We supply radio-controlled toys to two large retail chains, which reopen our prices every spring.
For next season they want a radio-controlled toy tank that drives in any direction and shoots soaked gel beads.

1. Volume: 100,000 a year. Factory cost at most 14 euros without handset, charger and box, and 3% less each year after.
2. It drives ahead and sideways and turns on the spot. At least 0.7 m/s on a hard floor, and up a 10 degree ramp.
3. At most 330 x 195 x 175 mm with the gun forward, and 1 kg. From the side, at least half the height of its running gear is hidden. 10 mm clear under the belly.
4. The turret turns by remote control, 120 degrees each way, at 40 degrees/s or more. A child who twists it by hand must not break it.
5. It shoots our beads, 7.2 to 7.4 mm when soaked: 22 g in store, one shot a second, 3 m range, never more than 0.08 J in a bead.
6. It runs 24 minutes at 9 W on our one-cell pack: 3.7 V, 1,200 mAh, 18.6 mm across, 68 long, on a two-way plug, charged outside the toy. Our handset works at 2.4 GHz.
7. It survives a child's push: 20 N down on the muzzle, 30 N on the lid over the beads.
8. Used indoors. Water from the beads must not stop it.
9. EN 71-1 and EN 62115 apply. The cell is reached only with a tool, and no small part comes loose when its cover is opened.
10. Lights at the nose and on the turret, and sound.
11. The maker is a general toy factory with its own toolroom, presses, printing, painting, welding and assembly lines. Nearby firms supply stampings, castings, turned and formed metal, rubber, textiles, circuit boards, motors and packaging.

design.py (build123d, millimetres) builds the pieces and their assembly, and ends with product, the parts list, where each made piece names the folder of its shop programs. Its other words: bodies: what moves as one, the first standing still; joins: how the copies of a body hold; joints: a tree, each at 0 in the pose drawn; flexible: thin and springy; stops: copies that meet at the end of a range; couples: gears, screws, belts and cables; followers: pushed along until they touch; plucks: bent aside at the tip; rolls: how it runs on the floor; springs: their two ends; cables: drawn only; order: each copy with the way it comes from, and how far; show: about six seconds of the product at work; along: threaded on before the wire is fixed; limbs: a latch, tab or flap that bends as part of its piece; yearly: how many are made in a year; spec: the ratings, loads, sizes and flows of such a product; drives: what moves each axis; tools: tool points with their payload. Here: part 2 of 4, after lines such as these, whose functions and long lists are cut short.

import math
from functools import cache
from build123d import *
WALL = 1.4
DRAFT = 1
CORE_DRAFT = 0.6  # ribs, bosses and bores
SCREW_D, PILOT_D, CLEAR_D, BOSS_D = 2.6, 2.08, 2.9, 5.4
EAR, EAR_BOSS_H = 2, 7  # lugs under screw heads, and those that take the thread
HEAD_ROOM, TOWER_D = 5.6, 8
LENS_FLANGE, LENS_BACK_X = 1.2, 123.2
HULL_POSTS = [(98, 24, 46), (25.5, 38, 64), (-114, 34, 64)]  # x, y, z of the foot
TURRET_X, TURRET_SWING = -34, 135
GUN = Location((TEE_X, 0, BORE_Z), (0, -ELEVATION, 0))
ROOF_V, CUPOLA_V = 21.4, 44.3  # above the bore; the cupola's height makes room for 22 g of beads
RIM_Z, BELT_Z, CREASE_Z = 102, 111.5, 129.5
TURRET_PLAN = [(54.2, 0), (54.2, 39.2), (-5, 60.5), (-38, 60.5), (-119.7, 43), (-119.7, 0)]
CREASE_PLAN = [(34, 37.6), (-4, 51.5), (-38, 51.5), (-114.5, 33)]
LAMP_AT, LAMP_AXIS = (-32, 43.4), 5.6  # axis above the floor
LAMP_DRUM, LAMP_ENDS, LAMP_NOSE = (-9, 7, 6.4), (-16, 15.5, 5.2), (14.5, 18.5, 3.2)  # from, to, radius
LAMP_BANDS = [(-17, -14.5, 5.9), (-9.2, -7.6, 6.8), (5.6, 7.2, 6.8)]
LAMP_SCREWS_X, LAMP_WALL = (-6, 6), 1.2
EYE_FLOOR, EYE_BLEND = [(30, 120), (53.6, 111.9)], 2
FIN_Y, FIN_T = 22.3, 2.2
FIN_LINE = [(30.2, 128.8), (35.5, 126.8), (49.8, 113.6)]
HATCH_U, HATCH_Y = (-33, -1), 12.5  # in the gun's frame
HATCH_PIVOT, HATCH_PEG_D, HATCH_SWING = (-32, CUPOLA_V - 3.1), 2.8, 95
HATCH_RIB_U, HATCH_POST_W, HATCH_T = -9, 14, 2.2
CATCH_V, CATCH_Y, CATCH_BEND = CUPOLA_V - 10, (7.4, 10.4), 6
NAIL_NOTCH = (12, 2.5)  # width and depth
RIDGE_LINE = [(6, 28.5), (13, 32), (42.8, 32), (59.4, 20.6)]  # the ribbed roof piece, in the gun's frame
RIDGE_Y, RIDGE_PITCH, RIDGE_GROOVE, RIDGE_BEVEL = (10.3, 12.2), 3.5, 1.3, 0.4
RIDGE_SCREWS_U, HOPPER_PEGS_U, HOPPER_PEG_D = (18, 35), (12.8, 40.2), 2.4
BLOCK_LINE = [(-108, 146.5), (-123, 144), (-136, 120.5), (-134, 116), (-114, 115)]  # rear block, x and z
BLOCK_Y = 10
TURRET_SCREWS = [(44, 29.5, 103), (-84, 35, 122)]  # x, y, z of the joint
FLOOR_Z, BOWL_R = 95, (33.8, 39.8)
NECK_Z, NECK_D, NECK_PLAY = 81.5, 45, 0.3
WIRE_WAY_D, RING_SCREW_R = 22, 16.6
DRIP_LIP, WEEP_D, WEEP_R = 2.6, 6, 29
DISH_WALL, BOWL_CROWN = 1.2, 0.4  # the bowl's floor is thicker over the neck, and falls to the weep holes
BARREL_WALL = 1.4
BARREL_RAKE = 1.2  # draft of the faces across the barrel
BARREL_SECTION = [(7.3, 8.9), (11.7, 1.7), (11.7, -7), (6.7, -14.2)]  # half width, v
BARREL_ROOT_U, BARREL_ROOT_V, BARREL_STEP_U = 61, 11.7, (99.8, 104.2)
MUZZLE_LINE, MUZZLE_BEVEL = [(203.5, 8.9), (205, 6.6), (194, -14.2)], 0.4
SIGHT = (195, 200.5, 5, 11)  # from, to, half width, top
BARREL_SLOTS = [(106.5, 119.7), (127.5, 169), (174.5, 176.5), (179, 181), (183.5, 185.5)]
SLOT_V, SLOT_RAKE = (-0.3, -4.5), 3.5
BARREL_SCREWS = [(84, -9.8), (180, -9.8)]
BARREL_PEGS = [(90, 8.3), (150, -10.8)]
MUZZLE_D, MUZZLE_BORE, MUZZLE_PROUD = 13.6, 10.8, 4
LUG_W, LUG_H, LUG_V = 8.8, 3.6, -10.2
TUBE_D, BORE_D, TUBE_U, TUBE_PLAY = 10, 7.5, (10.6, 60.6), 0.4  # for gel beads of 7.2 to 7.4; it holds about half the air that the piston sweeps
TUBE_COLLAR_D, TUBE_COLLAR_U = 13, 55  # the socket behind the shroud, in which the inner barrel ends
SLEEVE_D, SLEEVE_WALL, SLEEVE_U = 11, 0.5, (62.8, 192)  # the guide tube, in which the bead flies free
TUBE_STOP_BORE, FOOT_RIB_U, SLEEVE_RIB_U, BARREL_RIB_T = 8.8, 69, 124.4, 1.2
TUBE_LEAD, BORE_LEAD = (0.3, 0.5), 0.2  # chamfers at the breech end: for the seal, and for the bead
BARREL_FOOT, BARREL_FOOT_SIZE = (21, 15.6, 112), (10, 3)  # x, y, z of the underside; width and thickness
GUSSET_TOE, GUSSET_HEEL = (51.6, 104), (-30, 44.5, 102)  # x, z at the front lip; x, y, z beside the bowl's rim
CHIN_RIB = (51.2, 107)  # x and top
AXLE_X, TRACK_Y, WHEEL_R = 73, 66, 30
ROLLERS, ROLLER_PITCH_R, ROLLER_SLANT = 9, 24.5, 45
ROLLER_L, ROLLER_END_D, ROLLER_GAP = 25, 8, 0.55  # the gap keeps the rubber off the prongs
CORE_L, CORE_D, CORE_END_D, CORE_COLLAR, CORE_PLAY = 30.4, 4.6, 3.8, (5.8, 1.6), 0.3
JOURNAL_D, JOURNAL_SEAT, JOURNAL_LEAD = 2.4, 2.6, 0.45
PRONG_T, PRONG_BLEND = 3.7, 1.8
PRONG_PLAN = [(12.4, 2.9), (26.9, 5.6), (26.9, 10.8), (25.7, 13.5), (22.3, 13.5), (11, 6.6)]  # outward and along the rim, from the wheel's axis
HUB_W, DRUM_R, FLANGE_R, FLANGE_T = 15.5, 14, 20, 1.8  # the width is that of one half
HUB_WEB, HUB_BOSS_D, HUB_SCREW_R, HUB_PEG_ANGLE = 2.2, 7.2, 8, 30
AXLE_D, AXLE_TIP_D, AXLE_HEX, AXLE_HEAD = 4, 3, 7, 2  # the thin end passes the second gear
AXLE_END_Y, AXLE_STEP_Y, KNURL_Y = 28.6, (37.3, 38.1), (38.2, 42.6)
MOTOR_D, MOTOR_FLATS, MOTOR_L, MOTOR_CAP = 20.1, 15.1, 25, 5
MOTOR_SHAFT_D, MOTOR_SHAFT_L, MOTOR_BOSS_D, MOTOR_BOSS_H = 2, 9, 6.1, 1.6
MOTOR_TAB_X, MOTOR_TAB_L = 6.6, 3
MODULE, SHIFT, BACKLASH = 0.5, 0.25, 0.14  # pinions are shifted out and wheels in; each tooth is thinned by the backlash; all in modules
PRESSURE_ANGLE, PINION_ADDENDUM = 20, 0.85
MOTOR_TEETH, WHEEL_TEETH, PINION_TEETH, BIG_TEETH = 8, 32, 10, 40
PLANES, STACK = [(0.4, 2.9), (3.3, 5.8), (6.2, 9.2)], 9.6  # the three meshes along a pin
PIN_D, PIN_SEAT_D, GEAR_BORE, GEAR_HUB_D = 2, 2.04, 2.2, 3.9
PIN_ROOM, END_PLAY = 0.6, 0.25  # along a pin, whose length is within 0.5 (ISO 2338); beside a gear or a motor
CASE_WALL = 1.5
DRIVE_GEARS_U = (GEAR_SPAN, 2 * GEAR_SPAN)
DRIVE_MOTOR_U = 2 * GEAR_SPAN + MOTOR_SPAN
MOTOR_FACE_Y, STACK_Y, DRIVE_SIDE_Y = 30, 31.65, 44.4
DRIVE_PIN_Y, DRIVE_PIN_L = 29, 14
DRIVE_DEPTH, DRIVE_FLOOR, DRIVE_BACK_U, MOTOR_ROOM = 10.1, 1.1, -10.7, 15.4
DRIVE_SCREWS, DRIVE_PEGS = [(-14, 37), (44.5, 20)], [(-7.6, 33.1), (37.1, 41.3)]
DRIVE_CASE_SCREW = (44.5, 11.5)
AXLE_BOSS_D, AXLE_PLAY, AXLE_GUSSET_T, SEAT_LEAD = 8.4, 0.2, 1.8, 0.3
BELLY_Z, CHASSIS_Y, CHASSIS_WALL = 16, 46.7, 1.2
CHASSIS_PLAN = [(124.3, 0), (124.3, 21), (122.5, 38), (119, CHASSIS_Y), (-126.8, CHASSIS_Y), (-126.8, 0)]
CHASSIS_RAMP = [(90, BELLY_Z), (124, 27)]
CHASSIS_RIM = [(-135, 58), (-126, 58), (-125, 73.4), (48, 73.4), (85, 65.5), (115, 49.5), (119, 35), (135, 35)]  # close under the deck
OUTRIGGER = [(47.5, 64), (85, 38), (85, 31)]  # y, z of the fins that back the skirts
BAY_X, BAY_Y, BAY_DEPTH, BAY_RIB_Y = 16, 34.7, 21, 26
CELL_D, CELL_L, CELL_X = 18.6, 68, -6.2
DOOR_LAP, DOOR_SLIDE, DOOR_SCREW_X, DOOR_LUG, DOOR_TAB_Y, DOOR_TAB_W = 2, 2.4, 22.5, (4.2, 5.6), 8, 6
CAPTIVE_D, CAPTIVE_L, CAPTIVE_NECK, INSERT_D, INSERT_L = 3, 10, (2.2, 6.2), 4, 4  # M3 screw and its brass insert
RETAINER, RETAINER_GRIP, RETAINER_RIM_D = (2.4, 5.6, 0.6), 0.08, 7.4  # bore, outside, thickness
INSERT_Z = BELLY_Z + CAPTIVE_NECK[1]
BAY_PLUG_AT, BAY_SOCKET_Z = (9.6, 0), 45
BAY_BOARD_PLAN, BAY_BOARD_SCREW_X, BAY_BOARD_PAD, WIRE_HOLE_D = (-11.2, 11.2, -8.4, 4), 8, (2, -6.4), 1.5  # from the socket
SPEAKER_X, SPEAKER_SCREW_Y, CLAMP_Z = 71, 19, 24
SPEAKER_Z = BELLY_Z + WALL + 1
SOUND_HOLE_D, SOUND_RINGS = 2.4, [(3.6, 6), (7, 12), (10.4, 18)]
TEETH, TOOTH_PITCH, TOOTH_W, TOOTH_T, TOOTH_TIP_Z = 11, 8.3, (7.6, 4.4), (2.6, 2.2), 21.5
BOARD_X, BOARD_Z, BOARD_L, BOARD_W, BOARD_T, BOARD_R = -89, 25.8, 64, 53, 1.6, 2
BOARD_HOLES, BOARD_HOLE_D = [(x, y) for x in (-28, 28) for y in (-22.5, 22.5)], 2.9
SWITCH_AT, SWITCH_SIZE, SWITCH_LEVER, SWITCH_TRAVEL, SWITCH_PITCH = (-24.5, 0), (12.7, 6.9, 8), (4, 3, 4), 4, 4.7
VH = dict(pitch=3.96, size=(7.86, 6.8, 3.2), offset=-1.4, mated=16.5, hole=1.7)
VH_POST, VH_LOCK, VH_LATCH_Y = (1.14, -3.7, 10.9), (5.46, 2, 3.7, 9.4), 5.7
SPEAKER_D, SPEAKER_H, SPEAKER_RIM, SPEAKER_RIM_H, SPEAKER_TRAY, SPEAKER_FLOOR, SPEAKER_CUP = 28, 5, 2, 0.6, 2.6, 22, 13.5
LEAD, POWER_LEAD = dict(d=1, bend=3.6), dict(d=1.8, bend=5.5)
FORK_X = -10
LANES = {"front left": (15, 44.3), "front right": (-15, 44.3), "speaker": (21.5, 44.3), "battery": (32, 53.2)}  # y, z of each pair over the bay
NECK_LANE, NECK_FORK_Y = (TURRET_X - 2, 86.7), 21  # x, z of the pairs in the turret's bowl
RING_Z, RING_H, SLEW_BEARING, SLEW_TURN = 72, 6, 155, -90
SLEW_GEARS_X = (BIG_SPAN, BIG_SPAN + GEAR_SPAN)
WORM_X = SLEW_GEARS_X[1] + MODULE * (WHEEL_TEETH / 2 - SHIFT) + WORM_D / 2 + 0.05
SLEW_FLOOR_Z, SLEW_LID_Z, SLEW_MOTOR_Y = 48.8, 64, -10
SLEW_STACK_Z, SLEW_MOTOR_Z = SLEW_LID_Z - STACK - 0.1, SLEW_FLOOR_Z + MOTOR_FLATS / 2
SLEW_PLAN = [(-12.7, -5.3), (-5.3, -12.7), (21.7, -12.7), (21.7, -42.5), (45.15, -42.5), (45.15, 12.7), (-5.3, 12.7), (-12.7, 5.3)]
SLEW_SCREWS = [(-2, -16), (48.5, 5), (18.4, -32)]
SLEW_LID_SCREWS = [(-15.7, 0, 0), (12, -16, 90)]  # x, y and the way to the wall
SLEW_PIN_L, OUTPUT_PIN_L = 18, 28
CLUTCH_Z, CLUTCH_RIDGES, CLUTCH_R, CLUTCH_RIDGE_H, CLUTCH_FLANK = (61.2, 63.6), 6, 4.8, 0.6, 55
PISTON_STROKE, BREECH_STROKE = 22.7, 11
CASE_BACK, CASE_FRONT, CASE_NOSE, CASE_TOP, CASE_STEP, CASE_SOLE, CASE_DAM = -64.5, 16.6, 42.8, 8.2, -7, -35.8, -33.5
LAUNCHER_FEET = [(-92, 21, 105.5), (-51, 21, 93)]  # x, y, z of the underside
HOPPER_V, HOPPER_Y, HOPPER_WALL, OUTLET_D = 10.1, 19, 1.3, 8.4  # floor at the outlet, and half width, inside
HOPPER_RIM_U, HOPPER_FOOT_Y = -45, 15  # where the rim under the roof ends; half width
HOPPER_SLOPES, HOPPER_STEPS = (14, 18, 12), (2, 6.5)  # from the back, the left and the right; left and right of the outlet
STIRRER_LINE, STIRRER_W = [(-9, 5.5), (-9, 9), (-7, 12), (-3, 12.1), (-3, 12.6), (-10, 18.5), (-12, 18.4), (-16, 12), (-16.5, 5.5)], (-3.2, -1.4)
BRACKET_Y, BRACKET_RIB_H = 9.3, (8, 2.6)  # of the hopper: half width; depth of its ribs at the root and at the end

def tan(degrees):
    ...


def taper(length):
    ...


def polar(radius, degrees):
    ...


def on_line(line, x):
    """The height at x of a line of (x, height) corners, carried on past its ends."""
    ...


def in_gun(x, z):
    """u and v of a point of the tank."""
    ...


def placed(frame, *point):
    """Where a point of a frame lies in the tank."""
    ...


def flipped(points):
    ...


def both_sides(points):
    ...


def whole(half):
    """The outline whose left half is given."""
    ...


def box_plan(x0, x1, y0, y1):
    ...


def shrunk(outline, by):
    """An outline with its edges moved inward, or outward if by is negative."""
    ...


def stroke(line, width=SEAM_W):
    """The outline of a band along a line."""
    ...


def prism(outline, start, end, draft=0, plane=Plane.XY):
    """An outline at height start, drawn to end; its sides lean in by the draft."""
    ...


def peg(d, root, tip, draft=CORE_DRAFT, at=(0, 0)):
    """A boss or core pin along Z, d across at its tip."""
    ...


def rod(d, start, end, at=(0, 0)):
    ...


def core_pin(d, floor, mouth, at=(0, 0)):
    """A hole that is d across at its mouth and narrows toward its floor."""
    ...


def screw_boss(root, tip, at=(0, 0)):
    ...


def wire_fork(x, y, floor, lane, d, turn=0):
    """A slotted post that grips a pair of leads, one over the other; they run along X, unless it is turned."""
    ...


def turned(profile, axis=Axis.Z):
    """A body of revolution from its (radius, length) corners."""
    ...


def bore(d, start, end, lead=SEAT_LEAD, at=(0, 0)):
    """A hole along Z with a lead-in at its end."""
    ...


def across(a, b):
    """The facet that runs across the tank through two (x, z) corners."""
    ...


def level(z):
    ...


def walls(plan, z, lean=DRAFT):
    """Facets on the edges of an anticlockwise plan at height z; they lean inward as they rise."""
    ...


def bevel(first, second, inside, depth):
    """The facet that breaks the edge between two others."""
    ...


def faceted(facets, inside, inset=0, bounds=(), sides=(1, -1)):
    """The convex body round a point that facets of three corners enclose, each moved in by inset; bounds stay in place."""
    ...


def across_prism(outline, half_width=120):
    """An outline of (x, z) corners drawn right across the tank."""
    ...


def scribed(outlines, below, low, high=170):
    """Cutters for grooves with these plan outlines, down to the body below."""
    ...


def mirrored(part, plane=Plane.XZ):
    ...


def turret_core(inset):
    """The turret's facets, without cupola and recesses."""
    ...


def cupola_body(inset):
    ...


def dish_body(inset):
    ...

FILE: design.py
def bowl_body(inset):
    return turned([(0, NECK_Z + inset), (BOWL_R[0] - 0.65 * inset, NECK_Z + inset), (BOWL_R[1] - 1.1 * inset + 1.2, FLOOR_Z + 2.7), (0, FLOOR_Z + 2.7)])


@cache
def make_turret_floor():
    """The turret's chamfered underside, with the bowl and neck that turn in the deck."""
    plan = whole(TURRET_PLAN)
    with BuildPart() as floor:
        add(prism(plan, 90, RIM_Z) & dish_body(0))
        add(prism(shrunk(plan, WALL + 0.15), RIM_Z, RIM_Z + 2.5, DRAFT))  # lip inside the shell
        add(prism(box_plan(45, 60, -13, 13), RIM_Z, 110), mode=Mode.SUBTRACT)
        with Locations((TURRET_X, 0)):
            add(bowl_body(0))
        add(prism(shrunk(plan, WALL + 1.35), 110, 92, DRAFT) & dish_body(DISH_WALL), mode=Mode.SUBTRACT)
        # Neck, wire way with its drip lip, weep holes (one under the launcher's drain), the ring gear's bosses and two forks for leads
        with Locations((TURRET_X, 0)):
            add(bowl_body(WALL), mode=Mode.SUBTRACT)
            neck, way = NECK_D / 2, WIRE_WAY_D / 2
            add(turned([(neck, NECK_Z), (neck - 0.1, RING_Z + 0.5), (neck - 0.5, RING_Z), (neck - 1.4, RING_Z), (neck - 1.5, NECK_Z)]))
            lip, crown = NECK_Z + WALL + DRIP_LIP, NECK_Z + WALL + BOWL_CROWN
            add(turned([(0, crown), (neck + 2, crown), (WEEP_R + 1, NECK_Z + WALL), (0, NECK_Z + WALL)]))
            add([peg(WIRE_WAY_D + 2.8, NECK_Z, RING_Z - 1.5), peg(WIRE_WAY_D + 3, NECK_Z + 1, lip)])
            add(turned([(0, RING_Z - 2), (way + 0.15, RING_Z - 2), (way, NECK_Z + 0.8), (way + 0.1, lip - 0.8), (way + 0.8, lip), (0, lip)]), mode=Mode.SUBTRACT)
            add([rod(WEEP_D, NECK_Z, crown, polar(WEEP_R, angle)) for angle in (60, 180, 300)], mode=Mode.SUBTRACT)
            with PolarLocations(RING_SCREW_R, 3):
                add([screw_boss(NECK_Z, RING_Z), *(prism(box_plan(near, far, -WALL / 2, WALL / 2), NECK_Z, RING_Z + 0.6, CORE_DRAFT)
                                                   for near, far in ((way + 0.8 - RING_SCREW_R, -2), (2, neck - 0.9 - RING_SCREW_R)))])
        add([wire_fork(NECK_LANE[0], y, NECK_Z + 1, NECK_LANE[1], LEAD["d"], 90) for y in (NECK_FORK_Y, -NECK_FORK_Y)])
        # Towers for the shell's screws and posts for the gun's feet
        for x, y, z in both_sides(TURRET_SCREWS):
            add(peg(TOWER_D, 92, z, at=(x, y)) & dish_body(WALL / 2) if z < 110 else peg(TOWER_D, FLOOR_Z + 1, z, at=(x, y)))
            add([peg(HEAD_ROOM, 90, z - EAR, at=(x, y)), rod(CLEAR_D, 90, z, (x, y))], mode=Mode.SUBTRACT)
        for x, y, z in both_sides([BARREL_FOOT, *LAUNCHER_FEET]):
            add(screw_boss((NECK_Z if math.hypot(x - TURRET_X, y) < BOWL_R[0] else FLOOR_Z) + 1, z, (x, y)))
        # Gussets from the bowl's flanks to the front rim, and two webs, carry a push on the muzzle from the barrel's posts and chin
        (x, y, z), root, near = BARREL_FOOT, FLOOR_Z + 0.7, PILOT_D / 2 + 0.8
        room = dish_body(WALL / 2) + prism(box_plan(0, GUSSET_TOE[0] + 1, -30, 30), RIM_Z, z)
        outline = across_prism([(GUSSET_HEEL[0] - 1, root), (GUSSET_TOE[0], root), GUSSET_TOE, (x, z - 0.5), (GUSSET_HEEL[0] - 1, GUSSET_HEEL[2])])
        for end in (GUSSET_HEEL[:2], (GUSSET_TOE[0], y)):
            start = Vector(x, y) + (Vector(end) - Vector(x, y)).normalized() * near
            plan = stroke([(start.X, start.Y), end], WALL)
            add([prism(side, z, root, -CORE_DRAFT) & outline & room for side in (plan, flipped(plan))])
        add(prism(box_plan(x - WALL / 2, x + WALL / 2, near - y, y - near), root, z - 4, CORE_DRAFT))
        add(prism(box_plan(CHIN_RIB[0] - WALL / 2, CHIN_RIB[0] + WALL / 2, -y - 1, y + 1), CHIN_RIB[1], root, -CORE_DRAFT) & room)
    return floor.part


def lamp_drum(start, end, radius, inset=0):
    """One step of the canister: a half round on skirts that reach the floor."""
    r, start, end = radius - inset, start + inset, end - inset
    with BuildPart() as drum:
        with BuildSketch(Plane.YZ.offset(start)):
            with BuildLine():
                skirt = r + (LAMP_AXIS + 1) * tan(DRAFT)
                Polyline((-r, LAMP_AXIS), (-skirt, -1), (skirt, -1), (r, LAMP_AXIS))
                ThreePointArc((r, LAMP_AXIS), (0, LAMP_AXIS + r), (-r, LAMP_AXIS))
            make_face()
        extrude(amount=end - start)
        add(across_prism([(start, -1), (end, -1), (end - 0.3, 16), (start + 0.3, 16)], 10), mode=Mode.INTERSECT)
    return drum.part


def lamp_body(inset):
    return lamp_drum(*LAMP_DRUM, inset) + lamp_drum(*LAMP_ENDS, inset)


@cache
def make_side_lamp():
    with BuildPart() as lamp:
        add([lamp_body(0), lamp_drum(*LAMP_NOSE), *(lamp_drum(*band) for band in LAMP_BANDS)])
        add([lamp_body(LAMP_WALL), prism(box_plan(-30, 30, -10, 10), -5, 0)], mode=Mode.SUBTRACT)
        add([screw_boss(14, 0, (x, 0)) & lamp_body(LAMP_WALL / 2) for x in LAMP_SCREWS_X])
    return lamp.part


@cache
def make_face_fin():
    """Blade in a recess of the face, drawn on the middle plane; its flange lies under the recess."""
    under = lambda x, t: (x, on_line(EYE_FLOOR, x) - t * math.hypot(1, (EYE_FLOOR[1][1] - EYE_FLOOR[0][1]) / (EYE_FLOOR[1][0] - EYE_FLOOR[0][0])))
    back, front = FIN_LINE[0][0], FIN_LINE[-1][0]
    with BuildPart() as fin:
        add(across_prism([*FIN_LINE, under(front, WALL), under(back, WALL)], FIN_T / 2))
        add(across_prism([under(back - 1, WALL), under(front, WALL), under(front, WALL + LENS_FLANGE), under(back - 1, WALL + LENS_FLANGE)], 2.9))
    return fin.part


def ridge_body(inset):
    knee, inside = RIDGE_LINE[2], (30, 0, 25)
    tops, side = [across(a, b) for a, b in zip(RIDGE_LINE, RIDGE_LINE[1:])], ((0, RIDGE_Y[0], knee[1]), (10, RIDGE_Y[0], knee[1]), (0, RIDGE_Y[1], 14))
    facets = [*tops, *walls([(RIDGE_LINE[-1][0], 0), (RIDGE_LINE[-1][0], 10)], RIDGE_LINE[-1][1]), side, *(bevel(top, side, inside, RIDGE_BEVEL) for top in tops)]
    return faceted(facets, inside, inset, [level(8), across((0, 0), (0, 10))])


@cache
def turret_in_gun_frame():
    return GUN.inverse() * (turret_core(0) + cupola_body(0))


@cache
def make_roof_ridge():
    """The ribbed orange cap on the roof, in the gun's frame."""
    grooves = [box_plan(RIDGE_LINE[1][0] + 1, 70, k * RIDGE_PITCH - RIDGE_GROOVE / 2, k * RIDGE_PITCH + RIDGE_GROOVE / 2) for k in range(-2, 3)]
    with BuildPart() as ridge:
        add(ridge_body(0))
        add(ridge_body(2.2), mode=Mode.SUBTRACT)
        add(scribed(grooves, Pos(0.1, 0, -1.3) * ridge_body(0), 12, 40), mode=Mode.SUBTRACT)
        add([screw_boss(RIDGE_LINE[2][1] - 1.8, ROOF_V - 1, (u, 0)) for u in RIDGE_SCREWS_U])
        add(turret_in_gun_frame(), mode=Mode.SUBTRACT)
    return ridge.part


def block_body(inset):
    facets = [across(a, b) for a, b in zip(BLOCK_LINE, BLOCK_LINE[1:])] + walls([(-108, BLOCK_Y), (-133, BLOCK_Y - 0.6)], 130, 0)
    return faceted(facets, (-120, 0, 130), inset, [across((-106, 0), (-106, 10))])


@cache
def make_rear_block():
    with BuildPart() as block:
        add(block_body(0))
        add([block_body(1.3), turret_core(0), cupola_body(0)], mode=Mode.SUBTRACT)
    return block.part


@cache
def make_hatch():
    """Lid of the hopper, in the gun's frame: two ribs with pegs, and a springy catch on each side of an undercut notch for a nail."""
    (back, front), (u, v), (width, depth) = HATCH_U, HATCH_PIVOT, NAIL_NOTCH
    top, eye, nose = CUPOLA_V - WALL, HATCH_PEG_D / 2 + 0.1, CATCH_V - 0.15
    catch = [(front - 1.15, top), (front, top), (front + 0.1, nose + 0.35), (front + 1.25, nose - 0.6), (front + 1.25, nose - 1.1),
             (front, nose - 2.6), (front - 1, nose - 2.6)]
    with BuildPart() as hatch:
        add(prism(box_plan(back, front, -HATCH_Y, HATCH_Y), top, CUPOLA_V))
        low = CUPOLA_V - HATCH_T  # thinner at the hinge and at the catches
        add(across_prism([(back + 2, top), (back + 4, low), (front - 2.4, low), (front - 1.6, top)], HATCH_Y))
        add(across_prism([(front, low), (front, CUPOLA_V), (front - depth, CUPOLA_V), (front - depth, top + 0.8), (front - depth - 2, low)], width / 2),
            mode=Mode.SUBTRACT)
        for side in (1, -1):
            add(prism([(back, top), (u - eye, v), (u - 0.9, v - eye), (u + 4, v - eye), (HATCH_RIB_U, top)],
                      side * (HATCH_Y - 1.4), side * HATCH_Y, plane=Plane.XZ))
            add(prism(catch, side * CATCH_Y[0], side * CATCH_Y[1], plane=Plane.XZ))
            with Locations(Plane.XZ):
                add(rod(HATCH_PEG_D, side * (HATCH_Y - 1.4), side * (HATCH_Y + 2.4), (u, v)))
    return hatch.part


def hopper_ramp():
    """The hopper's long floor, which rises from the outlet into the cupola."""
    start = -OUTLET_D / 2 - 0.5
    return across((start, HOPPER_V), (start - 10, HOPPER_V + 10 * tan(HOPPER_SLOPES[0])))


def hopper_body(inset):
    """A funnel in the gun's frame: a channel one bead wide between two sloping shelves. The outlet lies at its front end, where the stirrer meets every arch."""
    r, by, inside = OUTLET_D / 2 + 0.05, inset - HOPPER_WALL, (-5, 0, 30)
    facets = [level(HOPPER_V), hopper_ramp(), *walls(box_plan(-70, r, -HOPPER_Y, HOPPER_Y)[::-1] + [(-70, HOPPER_Y)], HOPPER_V, DRAFT)]
    with BuildPart() as body:
        add(faceted([*facets, *walls([(0, -r), (10, -r)], HOPPER_V, -DRAFT)], inside, by, [level(CUPOLA_V)]))
        for side, step, slope in zip((1, -1), HOPPER_STEPS, HOPPER_SLOPES[1:]):
            shelf = (0, side * r, HOPPER_V + step), (10, side * r, HOPPER_V + step), (0, side * (r + 10), HOPPER_V + step + 10 * tan(slope))
            add(faceted([*facets, shelf], (-5, side * r, 30), by, [level(CUPOLA_V), *walls([(0, 0), (10, 0)], 0, 0)], (1,)))
    return body.part


def stirrer_way(play):
    """The plan of the slot in which the cylinder's stirrer runs, in the gun's frame."""
    return box_plan(STIRRER_LINE[-1][0] - BREECH_STROKE - play, STIRRER_LINE[3][0] + 1, -STIRRER_W[1] - play, -STIRRER_W[0] + play)


@cache
def make_hopper():
    """Bead funnel under the cupola, with a ribbed bracket for its screws and pegs, posts for the hatch and a foot over the launcher."""
    rim, (u, v), root, end = ROOF_V - WALL, HATCH_PIVOT, OUTLET_D / 2 + 1, HOPPER_PEGS_U[1] + 3
    cupola = GUN.inverse() * cupola_body(WALL + 0.2) & prism(box_plan(-80, root + 0.5, -30, 30), rim, CUPOLA_V, DRAFT)
    with BuildPart() as hopper:
        add(hopper_body(0))
        add(prism(whole([(end, BRACKET_Y), (root + 7, BRACKET_Y), (root + 5, HOPPER_Y + 1), (root, HOPPER_Y + 1)]), rim - WALL, rim))
        slope = across_prism([(root, rim), (root, rim - BRACKET_RIB_H[0]), (end, rim - BRACKET_RIB_H[1]), (end, rim)])
        add([prism(box_plan(root, end, side * (BRACKET_Y - WALL), side * BRACKET_Y), rim - WALL, 8, CORE_DRAFT) & slope for side in (1, -1)])
        add(prism(box_plan(u - WALL / 2, u + WALL / 2, -HOPPER_FOOT_Y, HOPPER_FOOT_Y), rim, CASE_TOP + 0.2, CORE_DRAFT))
        add([hopper_body(HOPPER_WALL), rod(OUTLET_D, 0, HOPPER_V + 1), prism(stirrer_way(0.6), 0, rim)], mode=Mode.SUBTRACT)
        add([*(rod(CLEAR_D, 10, 30, (at, 0)) for at in RIDGE_SCREWS_U), *(rod(HOPPER_PEG_D + 0.2, 10, 30, (at, 0)) for at in HOPPER_PEGS_U)], mode=Mode.SUBTRACT)
        # The hinge posts, and the rib on which the shut hatch rests, run out to the cupola's sides, so that no bead lodges behind them
        post = stroke([(u + HATCH_POST_W / 2, HATCH_Y + 1.15), (u - HATCH_POST_W / 2, HATCH_Y + 1.15), (u - 1.3 * HATCH_POST_W, HOPPER_Y)], 1.4)
        rest = stroke([(HATCH_RIB_U - 4, -HOPPER_Y - 1), (HATCH_RIB_U + 3, 0.7 - HATCH_Y), (root, 0.7 - HATCH_Y)], 1.4)
        add([prism(plan, CUPOLA_V - below, 8, -CORE_DRAFT) & hopper_body(HOPPER_WALL / 2) for plan, below in ((post, WALL), (flipped(post), WALL), (rest, HATCH_T))])
        add(prism(box_plan(-80, 50, -30, 30), 0, rim) + cupola, mode=Mode.INTERSECT)
        add([prism(box_plan(-80, HOPPER_RIM_U, side * HOPPER_Y, side * 30), 0, CUPOLA_V) for side in (1, -1)], mode=Mode.SUBTRACT)
        seat = HATCH_PEG_D / 2 + 0.1
        add(across_prism([(u - seat, CUPOLA_V), (u - seat, v - seat / 2), (u - seat / 2, v - seat), (u + seat / 2, v - seat),
                          (u + seat, v - seat / 2), (u + seat, CUPOLA_V)], 20), mode=Mode.SUBTRACT)
    return hopper.part


# Barrel. Its halves are drawn in the gun's frame; the right one lies at -y.

def raked(a, b):
    """The facet through two (u, v) corners of the barrel's middle plane; it falls back toward the sides, for draft."""
    return (a[0], 0, a[1]), (b[0], 0, b[1]), (a[0] - 10 * tan(BARREL_RAKE), 10, a[1])


@cache
def barrel_body(inset):
    (top_y, top_v), (side_y, side_v), (_, low_v), (foot_y, foot_v) = BARREL_SECTION
    along = lambda a, b: ((0, *a), (10, *a), (0, *b))
    flat = lambda y, v: along((0, v + math.copysign(y * tan(CORE_DRAFT), v)), (y, v))
    sides = [along((top_y, top_v), (side_y, side_v)), along((side_y, side_v), (side_y, low_v)), along((side_y, low_v), (foot_y, foot_v)), flat(foot_y, foot_v)]
    back = walls([(BARREL_ROOT_U + 0.2, side_y), (BARREL_ROOT_U, 0)], 0, 0)
    end = raked(*MUZZLE_LINE[1:])
    bevels = [bevel(side, end, (100, 0, 0), MUZZLE_BEVEL) for side in sides]
    tube = faceted([*sides, flat(top_y, top_v), *back, raked(*MUZZLE_LINE[:2]), end, *bevels], (100, 0, 0), inset)
    root = faceted([*sides, flat(5.6, BARREL_ROOT_V - 0.1), *back, raked((BARREL_STEP_U[0], BARREL_ROOT_V), (BARREL_STEP_U[1], top_v))], (80, 0, 0), inset)
    return tube + root


def foot(x, y, z, root, width=8, thick=EAR):
    """A slotted lug that stands out to the right of the gun, level in the tank."""
    with BuildPart() as lug:
        add(prism(shrunk(box_plan(x - width / 2, x + width / 2, z, z + thick), -taper(y - root - 1)), root, y + 3, CORE_DRAFT, Plane.XZ))
        half = CLEAR_D / 2
        add([rod(CLEAR_D, z - 1, z + 5, (x, -y)), prism([(x - half, -y), (x + half, -y), (x + half + 0.2, -y - 5), (x - half - 0.2, -y - 5)], z - 1, z + 5)],
            mode=Mode.SUBTRACT)
    return GUN.inverse() * lug.part


def barrel_openings():
    """Seats for the inner barrel, the guide tube, the muzzle ring and its lug, and the bead's way through the stop between the tubes."""
    rounds = [(TUBE_D + 0.2, TUBE_U[0], TUBE_U[1] + TUBE_PLAY), (TUBE_STOP_BORE, TUBE_U[1], SLEEVE_U[0]),
              *((SLEEVE_D + 0.2, u - 1, u + 3) for u in (FOOT_RIB_U, SLEEVE_RIB_U)), (MUZZLE_D + 0.2, 190, 215)]
    return [*(Plane.YZ * rod(*sizes) for sizes in rounds), muzzle_lug(0.15)]


@cache
def barrel_half():
    """What both halves share, as on the right."""
    side_y, inside = BARREL_SECTION[1][0], barrel_body(BARREL_WALL / 2)
    start, end, half, top = SIGHT
    face = [(TURRET_PLAN[0][0], RIM_Z + 0.2), (TURRET_PLAN[0][0] - 0.2, BELT_Z),
            (44, on_line([(CREASE_PLAN[0][0], CREASE_Z), (TURRET_PLAN[0][0], BELT_Z)], 44))]
    chin = [in_gun(x, z) for x, z in face + [(x - 1.7, z - 0.6 * (k < 2)) for k, (x, z) in enumerate(face[::-1])]]
    with BuildPart() as shroud:
        add(barrel_body(0))
        add(faceted([level(top), *walls([(end, 0), (end, half), (start, half), (start, 0)], BARREL_SECTION[0][1], (25, 20, 35))],
                    (198, 0, 10), bounds=[level(8)]))
        add(prism(chin, 0, side_y - 0.1, CORE_DRAFT, Plane.XZ))
        add(foot(*BARREL_FOOT, 7, *BARREL_FOOT_SIZE))
        add(Plane.YZ * rod(TUBE_COLLAR_D, TUBE_COLLAR_U, SLEEVE_U[0]))
        add([barrel_body(BARREL_WALL), prism(box_plan(0, 220, 0, 30), -40, 40)], mode=Mode.SUBTRACT)
        for u in (FOOT_RIB_U, SLEEVE_RIB_U):  # the guide tube's ribs, the first of them over the foot
            add(prism(box_plan(u, u + BARREL_RIB_T, -20, 20), 0, side_y, -CORE_DRAFT, Plane.XZ) & inside)
        for back, front in BARREL_SLOTS:
            add(prism([(back, SLOT_V[0]), (front, SLOT_V[0]), (front + SLOT_RAKE, SLOT_V[1]), (back + SLOT_RAKE, SLOT_V[1])], 8, 14, plane=Plane.XZ),
                mode=Mode.SUBTRACT)
        add(barrel_openings(), mode=Mode.SUBTRACT)
    return shroud.part


def barrel_boss(d, side, at):
    """A boss from a half's side to the middle plane, joined fully to the top or bottom wall."""
    u, v = at
    web = prism(box_plan(u - d / 2 + 0.2, u + d / 2 - 0.2, v, math.copysign(15, v)), 0, side * 12, -CORE_DRAFT)
    return Plane.XZ * (peg(d, side * 12, 0, at=at) + web) & barrel_body(BARREL_WALL / 2)


def make_barrel_right():
    with BuildPart() as half:
        add(barrel_half())
        for at in BARREL_SCREWS:
            add(barrel_boss(HEAD_ROOM + 2, 1, at))
            add([Plane.XZ * peg(HEAD_ROOM - 0.3, 14, EAR, at=at), Plane.XZ * rod(CLEAR_D, 0, 5, at)], mode=Mode.SUBTRACT)
        for at in BARREL_PEGS:
            add([barrel_boss(3.4, 1, at), Plane.XZ * rod(1.8, -2, 0, at)])
    return half.part


def make_barrel_left():
    with BuildPart() as half:
        add(mirrored(barrel_half()))
        for d, hole, depth, places in ((BOSS_D, PILOT_D, 7, BARREL_SCREWS), (3.9, 1.95, 5, BARREL_PEGS)):
            add([barrel_boss(d, -1, at) for at in places])
            add([Plane.XZ * core_pin(hole, -depth, 0, at) for at in places], mode=Mode.SUBTRACT)
    return half.part


def behind_muzzle(by):
    """All that lies more than by behind the barrel's slanted end."""
    return faceted([raked(*MUZZLE_LINE[1:])], (100, 0, 0), by)


def muzzle_lug(play):
    with BuildPart() as lug:
        with BuildSketch(Plane.YZ.offset(190)):
            with Locations((0, LUG_V)):
                SlotOverall(LUG_W + 2 * play, LUG_H + 2 * play)
        extrude(amount=16, taper=CORE_DRAFT)
    return lug.part


@cache
def make_muzzle_ring():
    """Amber ring and lug on a flange behind the barrel's end; it seats the guide tube."""
    end, seat = SLEEVE_U[1] + TUBE_PLAY, SLEEVE_D / 2
    with BuildPart() as ring:
        add(prism([(-4.6, -12.3), (4.6, -12.3), (8.5, -6), (8.5, 2), (5.6, 6.9), (-5.6, 6.9), (-8.5, 2), (-8.5, -6)],
                  190, 210, CORE_DRAFT, Plane.YZ) & barrel_body(BARREL_WALL + 0.05))
        add(muzzle_lug(0))
        add(behind_muzzle(BARREL_WALL + LENS_FLANGE), mode=Mode.SUBTRACT)
        add(turned([(0, end - 4), (MUZZLE_D / 2 - 0.1, end - 4), (MUZZLE_D / 2, end + 7), (MUZZLE_D / 2 - 0.2, 212), (0, 212)], Axis.X))
        add(behind_muzzle(-MUZZLE_PROUD), mode=Mode.INTERSECT)
        add(turned([(0, end - 4), (seat + 0.4, end - 4), (seat + 0.12, end - 3.6), (seat + 0.08, end),
                    (seat - SLEEVE_WALL + 0.1, end), (MUZZLE_BORE / 2 + 0.1, 212), (0, 212)], Axis.X), mode=Mode.SUBTRACT)
    return ring.part


def make_inner_barrel():
    (back, front), outer, inner = TUBE_U, TUBE_D / 2, BORE_D / 2
    with BuildPart() as tube:
        add(turned([(inner + BORE_LEAD, back), (outer - TUBE_LEAD[0], back), (outer, back + TUBE_LEAD[1]), (outer, front), (inner, front),
                    (inner, back + BORE_LEAD)], Axis.X))
    return tube.part


def make_guide_tube():
    """Extruded tube from the inner barrel to the muzzle, which keeps the bead out of the shroud's slots."""
    with BuildPart() as tube:
        with BuildSketch(Plane.YZ.offset(SLEEVE_U[0])):
            Circle(SLEEVE_D / 2)
            Circle(SLEEVE_D / 2 - SLEEVE_WALL, mode=Mode.SUBTRACT)
        extrude(amount=SLEEVE_U[1] - SLEEVE_U[0])
    return tube.part


# Gears

def gear_face(teeth, module, shift=0, phase=0, addendum=1, cut=None):
    """An involute outline with a tooth at the angle phase; with cut, only that many teeth, anticlockwise from there."""
    angle = math.radians(PRESSURE_ANGLE)
    pitch = module * teeth / 2
    base, root, tip = pitch * math.cos(angle), pitch + module * (shift - 1.25), pitch + module * (shift + addendum)
    involute = lambda a: math.tan(a) - a
    half = module * (math.pi / 2 + 2 * shift * math.tan(angle) - BACKLASH) / (2 * pitch) + involute(angle)
    start = max(base, root)
    flank = [(r, math.degrees(half - involute(math.acos(base / r)))) for r in (start, (start + tip) / 2, tip)]
    places, heel = [phase + k * 360 / teeth for k in range(cut or teeth)], flank[0][1]
    with BuildSketch() as face:
        with BuildLine():
            for at, after in zip(places, places[1:] + [phase + 360]):
                for side in (-1, 1):
                    ThreePointArc(*(polar(r, at + side * a) for r, a in flank))
                    if root < base:
                        Line(polar(root, at + side * heel), polar(base, at + side * heel))
                Line(polar(tip, at - flank[2][1]), polar(tip, at + flank[2][1]))
                ThreePointArc(polar(root, at + heel), polar(root, (at + after) / 2), polar(root, after - heel))
        make_face()
    return face.sketch


def toothed(face, start, end):
    with BuildPart() as part:
        extrude(Pos(0, 0, start) * face, amount=end - start, dir=(0, 0, 1))
    return part.part


def wheel_teeth(teeth, start, end):
    """A wheel has a gap on the line of its train, and a pinion a tooth."""
    return toothed(gear_face(teeth, MODULE, -SHIFT, 180 / teeth), start, end)


def pinion_teeth(teeth, start, end):
    return toothed(gear_face(teeth, MODULE, SHIFT, 0, PINION_ADDENDUM), start, end)

def compound_gear(plane):
    """A wheel in one plane of the stack and a pinion in the next."""
    with BuildPart() as gear:
        add(rod(GEAR_HUB_D, 0, STACK))
        add(wheel_teeth(WHEEL_TEETH, *PLANES[plane]))
        add(pinion_teeth(PINION_TEETH, PLANES[plane][1], PLANES[plane + 1][1] + 0.2))
        add(rod(GEAR_BORE, 0, STACK), mode=Mode.SUBTRACT)
    return gear.part


@cache
def make_first_gear():
    return compound_gear(0)


@cache
def make_second_gear():
    return compound_gear(1)


@cache
def make_axle_gear():
    """Pressed on the axle's knurl; its hub bears on the case's outer wall."""
    (start, face), end = (at + END_PLAY for at in PLANES[2]), DRIVE_SIDE_Y - CASE_WALL - STACK_Y - 0.15
    with BuildPart() as gear:
        add([wheel_teeth(WHEEL_TEETH, start, face), rod(AXLE_D + 3.4, face, end)])
        add(bore(AXLE_D - 0.05, start, end), mode=Mode.SUBTRACT)
    return gear.part


# Wheels, drawn about Z with the middle plane at z = 0

def roller_place(hand, k=0):
    return Rot(0, 0, k * 360 / ROLLERS) * Location(Plane((ROLLER_PITCH_R, 0, 0), x_dir=(1, 0, 0), z_dir=(0, *polar(1, hand * ROLLER_SLANT))))


def past_roller(distance):
    """All that lies more than this far along the first roller's axis."""
    return roller_place(1) * prism(box_plan(-40, 40, -40, 40), distance, 60)


@cache
def hub_body():
    """Half a hub with its prongs: the rollers' journals drop into flared pockets that open toward the other half."""
    seat, reach, half = ROLLER_L / 2 + ROLLER_GAP, (CORE_L + CORE_PLAY) / 2, JOURNAL_SEAT / 2
    _, end, top = placed(roller_place(1), 0, half, CORE_L / 2 - JOURNAL_LEAD)
    side = [(half + SEAT_LEAD, 0), (half + SEAT_LEAD, seat), (half, seat + 0.5), (half - 0.03, reach)]
    pocket = roller_place(1) * prism(side + [(-x, z) for x, z in side[::-1]], half, -20, plane=Plane.XZ)
    pocket &= prism(box_plan(0, 40, 4, end - 0.02), top + 3, 2, -CORE_DRAFT)
    with BuildPart() as prong:
        add(prism(PRONG_PLAN, HUB_W, 2, DRAFT))
        fillet([edge for edge in prong.edges() if 3 < edge.center().Z < HUB_W - 1 and edge.center().X > FLANGE_R], PRONG_BLEND)
        add(past_roller(seat), mode=Mode.INTERSECT)
        add([past_roller(seat + PRONG_T), pocket], mode=Mode.SUBTRACT)
    with BuildPart() as hub:
        add([peg(2 * DRUM_R - 0.3, HUB_W, 0), rod(2 * FLANGE_R, HUB_W - FLANGE_T, HUB_W)])
        with PolarLocations(0, ROLLERS):
            add(prong.part)
        add(peg(2 * (DRUM_R - WALL) - 0.3, HUB_W, HUB_WEB), mode=Mode.SUBTRACT)
        add(peg(HUB_BOSS_D, HUB_WEB, HUB_W))
        add(peg(AXLE_D + 0.05, 0, HUB_W), mode=Mode.SUBTRACT)
        with BuildSketch():
            RegularPolygon(AXLE_HEX / 2 + 0.03, 6, major_radius=False)
        extrude(amount=AXLE_HEAD / 2 + 0.02, mode=Mode.SUBTRACT)
        # Each half has one boss, one screw hole, one peg and one peg hole
        add(peg(BOSS_D, HUB_WEB, 7.5, at=(0, HUB_SCREW_R)))
        add([core_pin(PILOT_D, 8, 0, (0, HUB_SCREW_R)), rod(CLEAR_D, 0, HUB_WEB, (0, -HUB_SCREW_R))], mode=Mode.SUBTRACT)
        add(peg(2, 0, -2, 3, polar(HUB_SCREW_R + 1, HUB_PEG_ANGLE)))
        add(rod(2.3, 0, HUB_WEB, polar(HUB_SCREW_R + 1, -HUB_PEG_ANGLE)), mode=Mode.SUBTRACT)
    return hub.part


def make_hub_half_a():
    return hub_body()


@cache
def make_hub_half_b():
    return mirrored(hub_body())


@cache
def make_roller_core():
    """Hard spindle: its journals run in the hub, its small end faces take the thrust, and its collar keys the tyre."""
    (collar, width), end, journal = CORE_COLLAR, ROLLER_L / 2, JOURNAL_D / 2
    half = [(collar / 2, width / 2), (CORE_D / 2, width / 2), (CORE_END_D / 2, end), (journal + 0.3, end), (journal, end + 0.3),
            (journal, CORE_L / 2 - JOURNAL_LEAD), (journal - JOURNAL_LEAD, CORE_L / 2), (0, CORE_L / 2)]
    with BuildPart() as core:
        add(turned(half + [(r, -z) for r, z in half[::-1]]))
    return core.part


@cache
def make_roller():
    """Tyre, moulded over the core."""
    end, half = ROLLER_END_D / 2, ROLLER_L / 2
    with BuildPart() as roller:
        with BuildSketch(Plane.XZ):
            with BuildLine():
                Polyline((end, -half), (0, -half), (0, half), (end, half))
                ThreePointArc((end, half), (WHEEL_R - ROLLER_PITCH_R, 0), (end, -half))
            make_face()
        revolve(axis=Axis.Z)
        add(make_roller_core(), mode=Mode.SUBTRACT)
    return roller.part


def axle_shank():
    """Radius and length of the axle's corners, from its tip to the head."""
    tip, (low, high), thin = AXLE_END_Y - TRACK_Y, (y - TRACK_Y for y in AXLE_STEP_Y), AXLE_TIP_D / 2
    return [(0, tip), (thin - 0.3, tip), (thin, tip + 0.5), (thin, low), (AXLE_D / 2, high), (AXLE_D / 2, -AXLE_HEAD / 2)]


@cache
def make_stub_axle():
    """Headed from wire: the hexagon drives the hub, the knurl holds the gear."""
    with BuildPart() as axle:
        with BuildSketch(Plane.XY.offset(-AXLE_HEAD / 2)):
            RegularPolygon(AXLE_HEX / 2, 6, major_radius=False)
        extrude(amount=AXLE_HEAD)
        add(turned([*axle_shank(), (0, -AXLE_HEAD / 2)]))
    return axle.part



def ear(at, toward, start, end, hole, reach=4):
    """A lug round a screw, which reaches a wall in the direction toward."""
    half = BOSS_D / 2 + 0.3
    lean = CORE_DRAFT if abs(end - start) > 3 else 0
    with BuildPart() as lug:
        with Locations(Location((*at, 0), (0, 0, toward))):
            add(prism([(-half, -half / 2), (-half / 2, -half), (reach, -half), (reach, half), (-half / 2, half), (-half, half / 2)], start, end, lean))
            add(peg(hole, end, start, -lean), mode=Mode.SUBTRACT)
    return lug.part


def along_y(d, start, end, at):
    """A round along Y through the point (x, z)."""
    return Plane.XZ * rod(d, -start, -end, at)


def drive_plan():
    near, far = (DRIVE_MOTOR_U + side * (MOTOR_ROOM / 2 + CASE_WALL) for side in (-1, 1))
    return whole([(far, DRIVE_SIDE_Y), (DRIVE_BACK_U, DRIVE_SIDE_Y), (DRIVE_BACK_U, MOTOR_FACE_Y), (near, MOTOR_FACE_Y)])


def half_seat(d, start, end, u):
    """A round along Y, with a lead-in on each side at the split."""
    lead = d / 2 + SEAT_LEAD
    return along_y(d, start, end, (u, 0)) + prism([(u - lead, 0), (u + lead, 0), (u, -lead)], -start, -end, plane=Plane.XZ)


def drive_openings():
    """Half-round seats for pins, axles and motor bosses, and the window for wires and air."""
    seats = [half_seat(PIN_SEAT_D, DRIVE_PIN_Y - PIN_ROOM / 2, DRIVE_PIN_Y + DRIVE_PIN_L + PIN_ROOM / 2, u) for u in DRIVE_GEARS_U]
    seats += [half_seat(AXLE_TIP_D + AXLE_PLAY, AXLE_END_Y - 0.3, AXLE_STEP_Y[0], 0), half_seat(AXLE_D + AXLE_PLAY, AXLE_STEP_Y[1], TRACK_Y, 0),
              half_seat(MOTOR_BOSS_D + 0.1, MOTOR_FACE_Y - 1, MOTOR_FACE_Y + 2, DRIVE_MOTOR_U)]
    window = prism(box_plan(drive_plan()[3][0] - 1, drive_plan()[0][0] + 1, -3.4, 3.4), 0, -MOTOR_TAB_X - 0.7, CORE_DRAFT)
    return [*seats, *map(mirrored, seats), window]


@cache
def make_drive_case_half():
    """Two of these, one turned over, hold two motors and their trains; the split is at z = 0."""
    plan, floor = drive_plan(), -DRIVE_DEPTH
    near, far, tail = plan[3][0], plan[0][0], MOTOR_FACE_Y - MOTOR_L - END_PLAY
    rib = lambda *box: prism(box_plan(*box), floor, 0, CORE_DRAFT)
    root, end, (screw_u, screw_y) = DRIVE_SIDE_Y - 0.5, TRACK_Y - HUB_W - 0.25, DRIVE_CASE_SCREW
    gusset = prism([(root, 0), (end, 0), (end, 0.3 - AXLE_BOSS_D / 2), (root, floor - 0.6)], -2, 2, plane=Plane.YZ)
    with BuildPart() as side:
        add(rib(near + 1, far - 1, MOTOR_FACE_Y, MOTOR_FACE_Y + CASE_WALL + 0.1))
        add([rib(u, u + 4.4, tail - 1.4, tail) for u in (near + 0.8, far - 5.2)])
        add([rib(u, u + 1.4, -1, tail - 0.5) for u in (near + 3.6, far - 5)])  # they carry the wheels' moment under the window
        add([rib(u - 2.2, u + 2.2, STACK_Y + STACK + END_PLAY, DRIVE_SIDE_Y - 0.8) for u in DRIVE_GEARS_U])
        add([peg(4.4, floor, 0, at=at) for at in DRIVE_PEGS])
        add([along_y(4.6, DRIVE_PIN_Y - 1.5, MOTOR_FACE_Y + 0.5, (u, 0)) for u in DRIVE_GEARS_U])
        add([along_y(AXLE_TIP_D + 3.6, AXLE_END_Y - 1.5, MOTOR_FACE_Y + 0.5, (0, 0)), along_y(AXLE_BOSS_D, root, end, (0, 0))])
        add(gusset & prism(box_plan(-AXLE_GUSSET_T / 2, AXLE_GUSSET_T / 2, 0, TRACK_Y), 0, floor - 1, CORE_DRAFT))
        add([ear(at, toward, 0, -EAR, CLEAR_D, reach) for at, toward, reach in zip(DRIVE_SCREWS, (0, 180), (4, 5))])
    with BuildPart() as case:
        add(prism(plan, 0, floor - DRIVE_FLOOR, CORE_DRAFT))
        add(prism(shrunk(plan, CASE_WALL), 0, floor, CORE_DRAFT), mode=Mode.SUBTRACT)
        add([side.part, mirrored(side.part)])
        add([ear((screw_u, screw_y), 180, 0, -EAR, CLEAR_D, 5), ear((screw_u, -screw_y), 180, 0, -EAR_BOSS_H, PILOT_D, 5)])  # each half takes one screw from the other
        add([*drive_openings(), prism(box_plan(-30, 60, -60, 60), 0, 10)], mode=Mode.SUBTRACT)
        add([peg(1.7, 0, 2, 3, at) for at in DRIVE_PEGS])
        add([rod(2, 0, -2.5, at) for at in flipped(DRIVE_PEGS)], mode=Mode.SUBTRACT)
    return case.part


def drive_posts():
    return both_sides([(end * (AXLE_X - u), y) for end in (1, -1) for u, y in DRIVE_SCREWS])


@cache
def chassis_body(inset):
    """The tub as a solid; the inset is that of its floor, and the sides are thinner."""
    sides = faceted(walls(CHASSIS_PLAN, BELLY_Z, -DRAFT), (0, 0, 40), inset * CHASSIS_WALL / WALL, [level(90)])
    return sides & faceted([level(BELLY_Z), across(*CHASSIS_RAMP)], (0, 0, 40), inset)


def above_outrigger():
    (root_y, root_z), (tip_y, tip_z), _ = OUTRIGGER
    return prism([(root_y, root_z), (2 * tip_y - root_y, 2 * tip_z - root_z), (2 * tip_y - root_y, root_z)], -10, 10, plane=Plane.YZ)


def outrigger():
    """A fin that keeps a hand from pressing the left skirt in, with a rib from the wall to the bay."""
    (_, top), _, (tip, low) = OUTRIGGER
    with BuildPart() as fin:
        add(prism(box_plan(-CHASSIS_WALL / 2, CHASSIS_WALL / 2, CHASSIS_Y - 5, tip), low, top, -CORE_DRAFT))
        add([above_outrigger(), chassis_body(WALL / 2)], mode=Mode.SUBTRACT)
        add(prism(box_plan(-CHASSIS_WALL / 2, CHASSIS_WALL / 2, BAY_Y + 0.6, CHASSIS_Y + 5), BELLY_Z + BAY_DEPTH,
                  BELLY_Z, -CORE_DRAFT) & chassis_body(WALL / 4))
    return fin.part


def above_chassis():
    return across_prism([(-170, 100), (-170, CHASSIS_RIM[0][1]), *CHASSIS_RIM, (170, CHASSIS_RIM[-1][1]), (170, 100)], 90)


def open_notch(x, z, radius, top):
    """The outline of a seat that is open upward."""
    half = [(radius + (top - z) * tan(DRAFT), top), (radius, z - 0.4 * radius), (0.4 * radius, z - radius)]
    return [(x - a, b) for a, b in half] + [(x + a, b) for a, b in half[::-1]]


def axle_slots():
    """Each takes a drive case's axle boss and the gusset under it."""
    notches = [(WHEEL_R, AXLE_BOSS_D / 2 + 0.15, 75), (WHEEL_R - DRIVE_DEPTH + 1.5, AXLE_GUSSET_T / 2 + 0.2, WHEEL_R)]
    return [across_prism(open_notch(x, *notch), 90) for x in (AXLE_X, -AXLE_X) for notch in notches]


def bay_body(inset):
    """The battery bay's room, grown by the inset."""
    return prism(box_plan(-BAY_X - inset, BAY_X + inset, -BAY_Y - inset, BAY_Y + inset), BELLY_Z, BELLY_Z + BAY_DEPTH + inset, DRAFT)


def door_plan(slide=0, by=0):
    x, y = BAY_X + DOOR_LAP, BAY_Y + DOOR_LAP
    return shrunk(whole([(DOOR_SCREW_X + DOOR_LUG[0] + slide, DOOR_LUG[1]), (x + slide, DOOR_LUG[1]), (x + slide, y), (-x, y)]), -by)


def screw_pocket(by=0):
    """The room in which the door's screw hangs when it is undone, and slides with the door."""
    with BuildPart() as pocket:
        with BuildSketch(Plane.XY.offset(BELLY_Z + WALL)):
            with Locations((DOOR_SCREW_X + DOOR_SLIDE / 2, 0)):
                SlotCenterToCenter(DOOR_SLIDE, RETAINER_RIM_D + 0.4 + 2 * by)
        extrude(amount=INSERT_Z - BELLY_Z - WALL + by, taper=DRAFT)
    return pocket.part


def tab_windows():
    back = -BAY_X - DOOR_LAP - DOOR_SLIDE - 1
    return [box_plan(back, -BAY_X + 1, y - DOOR_TAB_W / 2 - 0.2, y + DOOR_TAB_W / 2 + 0.2) for y in (DOOR_TAB_Y, -DOOR_TAB_Y)]


def housing_plan(kind, by=0):
    length, width, _ = kind["size"]
    return shrunk(box_plan(-length / 2, length / 2, kind["offset"] - width / 2, kind["offset"] + width / 2), -by)


BAY_SOCKET = Location(Plane((*BAY_PLUG_AT, BAY_SOCKET_Z), x_dir=(0, -1, 0), z_dir=(0, 0, -1)))  # the plug's latch faces the cell
BAY_SCREWS = [placed(BAY_SOCKET, x, 0)[:2] for x in (BAY_BOARD_SCREW_X, -BAY_BOARD_SCREW_X)]


def nose_tooth(y):
    front = on_line([p[::-1] for p in CHASSIS_PLAN[:4]], abs(y) + TOOTH_W[0] / 2) - 0.4
    with BuildPart() as tooth:
        for z, width, thick in zip((on_line(CHASSIS_RAMP, front) + 0.3, TOOTH_TIP_Z), TOOTH_W, TOOTH_T):
            with BuildSketch(Plane((front - TOOTH_T[0] / 2, y, z))):
                Rectangle(thick, width)
        loft(ruled=True)
    return tooth.part


@cache
def make_chassis():
    floor, roof, inside, fin = BELLY_Z + WALL, BELLY_Z + BAY_DEPTH, chassis_body(WALL / 2), outrigger()
    with BuildPart() as chassis:
        add(chassis_body(0))
        add([chassis_body(WALL), above_chassis()], mode=Mode.SUBTRACT)
        add([nose_tooth((k - TEETH // 2) * TOOTH_PITCH) for k in range(TEETH)])
        add([fin, mirrored(fin)])
        add(axle_slots(), mode=Mode.SUBTRACT)
        # Battery bay, with the door's rebate and the slots for its tabs; on its roof the socket's board and the forks for leads
        add([bay_body(CHASSIS_WALL), prism(door_plan(DOOR_SLIDE, 0.2 + WALL), floor, floor + WALL), screw_pocket(CHASSIS_WALL),
             peg(2 * INSERT_D, INSERT_Z, INSERT_Z + INSERT_L + 1, at=(DOOR_SCREW_X, 0))])
        add([bay_body(0), prism(door_plan(DOOR_SLIDE, 0.2), BELLY_Z, floor), screw_pocket(), bore(INSERT_D, roof, INSERT_Z, at=(DOOR_SCREW_X, 0))], mode=Mode.SUBTRACT)
        add([prism(plan, floor, floor + WALL + 0.1) for plan in tab_windows()], mode=Mode.SUBTRACT)
        with Locations((0, BAY_RIB_Y), (0, -BAY_RIB_Y)):
            add(prism(box_plan(CELL_X + CELL_D / 2 + 0.1, BAY_X + 0.5, -0.65, 0.65), roof, BELLY_Z + 8, CORE_DRAFT))
        add([screw_boss(roof + 1, BAY_SOCKET_Z, at) for at in BAY_SCREWS])
        (left, back), (right, _), *_ = housing_plan(VH, 0.4)
        add(BAY_SOCKET * prism(box_plan(left, right, back, VH_LATCH_Y + 0.4), 0, BAY_SOCKET_Z - roof), mode=Mode.SUBTRACT)
        add([wire_fork(FORK_X, y, roof + 1, z, (POWER_LEAD if name == "battery" else LEAD)["d"]) for name, (y, z) in LANES.items()])
        # Towers for the hull's screws; posts for the drives, the board and the speaker's clamp
        for x, y, z in both_sides(HULL_POSTS):
            add(peg(TOWER_D, BELLY_Z, z, at=(x, y)) & inside)
            add([peg(HEAD_ROOM, BELLY_Z, z - EAR, at=(x, y)), rod(CLEAR_D, z - EAR, z, (x, y))], mode=Mode.SUBTRACT)
        add([screw_boss(floor, WHEEL_R - EAR, at) for at in drive_posts()])
        add([screw_boss(floor, BOARD_Z, (BOARD_X + x, y)) for x, y in BOARD_HOLES])
        add(prism(box_plan(-SWITCH_LEVER[0] / 2 - SWITCH_TRAVEL / 2 - 0.5, SWITCH_LEVER[0] / 2 + SWITCH_TRAVEL / 2 + 0.5, -2, 2), BELLY_Z, floor,
                  plane=Plane((BOARD_X + SWITCH_AT[0], SWITCH_AT[1], 0))), mode=Mode.SUBTRACT)
        with Locations((SPEAKER_X, 0)):
            seat = SPEAKER_D / 2 + 0.15
            add(turned([(seat - 2, floor), (seat - 2, SPEAKER_Z), (seat, SPEAKER_Z), (seat, SPEAKER_Z + 1.3),
                        (seat + 0.3, SPEAKER_Z + 1.6), (seat + 1.3, SPEAKER_Z + 1.6), (seat + 1.3, floor)]))
            add([screw_boss(floor, CLAMP_Z, (0, y)) for y in (SPEAKER_SCREW_Y, -SPEAKER_SCREW_Y)])
            holes = [(0, 0), *(polar(r, k * 360 / n) for r, n in SOUND_RINGS for k in range(n))]
            add([rod(SOUND_HOLE_D, BELLY_Z, floor, at) for at in holes], mode=Mode.SUBTRACT)
    return chassis.part


@cache
def make_battery_door():
    """Its tabs hook over the floor behind the bay; a captive screw holds the front, and a rim grips its retaining washer."""
    top, back = BELLY_Z + WALL, -BAY_X - DOOR_LAP
    rim = top + RETAINER[2] + 2 * SEAT_LEAD
    with BuildPart() as door:
        add(prism(door_plan(), BELLY_Z, top))
        with Locations((DOOR_SCREW_X, 0)):
            add(rod(RETAINER_RIM_D, top, rim) - bore(RETAINER[1] - RETAINER_GRIP, top, rim))
            add(bore(CAPTIVE_D + 0.2, top, BELLY_Z), mode=Mode.SUBTRACT)
        hook = [(back + 2.8, top), (back + 2.8, top + 1.4), (back - DOOR_SLIDE + 0.4, top + 1.4),
                (back - DOOR_SLIDE + 0.4, top + 0.4), (back - 1, top + 0.05), (back, top + 0.05), (back, top)]
        with Locations((0, DOOR_TAB_Y), (0, -DOOR_TAB_Y)):
            add(across_prism(hook, DOOR_TAB_W / 2))
    return door.part


@cache
def make_speaker_clamp():
    """A ring that presses on the speaker's rim."""
    rim, top, r = SPEAKER_Z + SPEAKER_RIM_H + 0.5, CLAMP_Z + EAR, SPEAKER_D / 2
    with BuildPart() as clamp:
        add(turned([(r - 1.7, rim), (r - 0.15, rim), (r - 0.05, top), (r - 1.8, top)]))
        add([ear((0, side * SPEAKER_SCREW_Y), -side * 90, CLAMP_Z, top, CLEAR_D, SPEAKER_SCREW_Y - r + 0.8) for side in (1, -1)])
    return clamp.part


# Turret drive

def slew_ears(start, end):
    return [ear(at, toward, start, end, CLEAR_D) for at, toward in zip(SLEW_SCREWS, (90, 180, 0))]


def slew_window():
    """Where the motor's wires leave."""
    back = SLEW_PLAN[3][1]
    return prism(box_plan(WORM_X - 8.7, WORM_X + 8.7, back - 1, back + 2), SLEW_LID_Z, SLEW_MOTOR_Z - 2, DRAFT)


@cache
def make_turret_drive_case():
    floor, top, face = SLEW_FLOOR_Z, SLEW_LID_Z, SLEW_MOTOR_Y
    near, far, tail = SLEW_PLAN[3][0], SLEW_PLAN[4][0], SLEW_MOTOR_Y - MOTOR_L - END_PLAY
    rib = lambda *box: prism(box_plan(*box), floor, top, CORE_DRAFT)
    with BuildPart() as case:
        add(prism(SLEW_PLAN, top, floor - WALL, CORE_DRAFT))
        add(prism(shrunk(SLEW_PLAN, CASE_WALL), top, floor, CORE_DRAFT), mode=Mode.SUBTRACT)
        add([rib(near - 0.5, far - 0.8, face, face + 1.4), rib(near + 0.8, near + 3.6, tail - 1.4, tail),
             rib(far - 3.6, far - 0.8, tail - 1.4, tail)])
        add(prism(open_notch(WORM_X, SLEW_MOTOR_Z, MOTOR_BOSS_D / 2 + 0.05, top), -face - 2, -face + 1, plane=Plane.XZ), mode=Mode.SUBTRACT)
        add(slew_window(), mode=Mode.SUBTRACT)
        add([peg(4.4, floor, SLEW_STACK_Z - END_PLAY, at=(x, 0)) - peg(PIN_D, top, floor, at=(x, 0)) for x in SLEW_GEARS_X])
        add(rod(3.9, floor, floor + 3) - rod(PIN_SEAT_D, floor, top))
        add([*slew_ears(top - EAR, top), *(ear((x, y), toward, top, top - EAR_BOSS_H, PILOT_D) for x, y, toward in SLEW_LID_SCREWS)])
    return case.part


@cache
def make_turret_drive_lid():
    """Two screws of its own hold it down against the clutch's spring while the drive is carried to the hull."""
    top, end = SLEW_LID_Z + WALL, SLEW_FLOOR_Z + SLEW_PIN_L + PIN_ROOM
    with BuildPart() as lid:
        add([prism(SLEW_PLAN, SLEW_LID_Z, top), *slew_ears(SLEW_LID_Z, top), *(peg(4.4, SLEW_LID_Z, end + 1.1, at=(x, 0)) for x in SLEW_GEARS_X)])
        add([ear((x, y), toward, SLEW_LID_Z, top, CLEAR_D) for x, y, toward in SLEW_LID_SCREWS])
        add([rod(2 * CLUTCH_R + 0.5, SLEW_LID_Z, top), *(bore(PIN_SEAT_D, end, SLEW_LID_Z, 0.5, (x, 0)) for x in SLEW_GEARS_X)], mode=Mode.SUBTRACT)
    return lid.part


def clutch_ridges(play=0):
    """Radial ridges on the clutch's face, or their grooves."""
    z, slope = CLUTCH_Z[1], CLUTCH_RIDGE_H / tan(CLUTCH_FLANK)
    section = [(-0.3 - slope - play, z), (0.3 + slope + play, z), (0.3 + play, z + CLUTCH_RIDGE_H + play), (-0.3 - play, z + CLUTCH_RIDGE_H + play)]
    ridge = prism(section, 2.5 - 4 * play, CLUTCH_R - 0.2 + 12 * play, plane=Plane.YZ)
    return [Rot(0, 0, k * 360 / CLUTCH_RIDGES) * ridge for k in range(CLUTCH_RIDGES)]
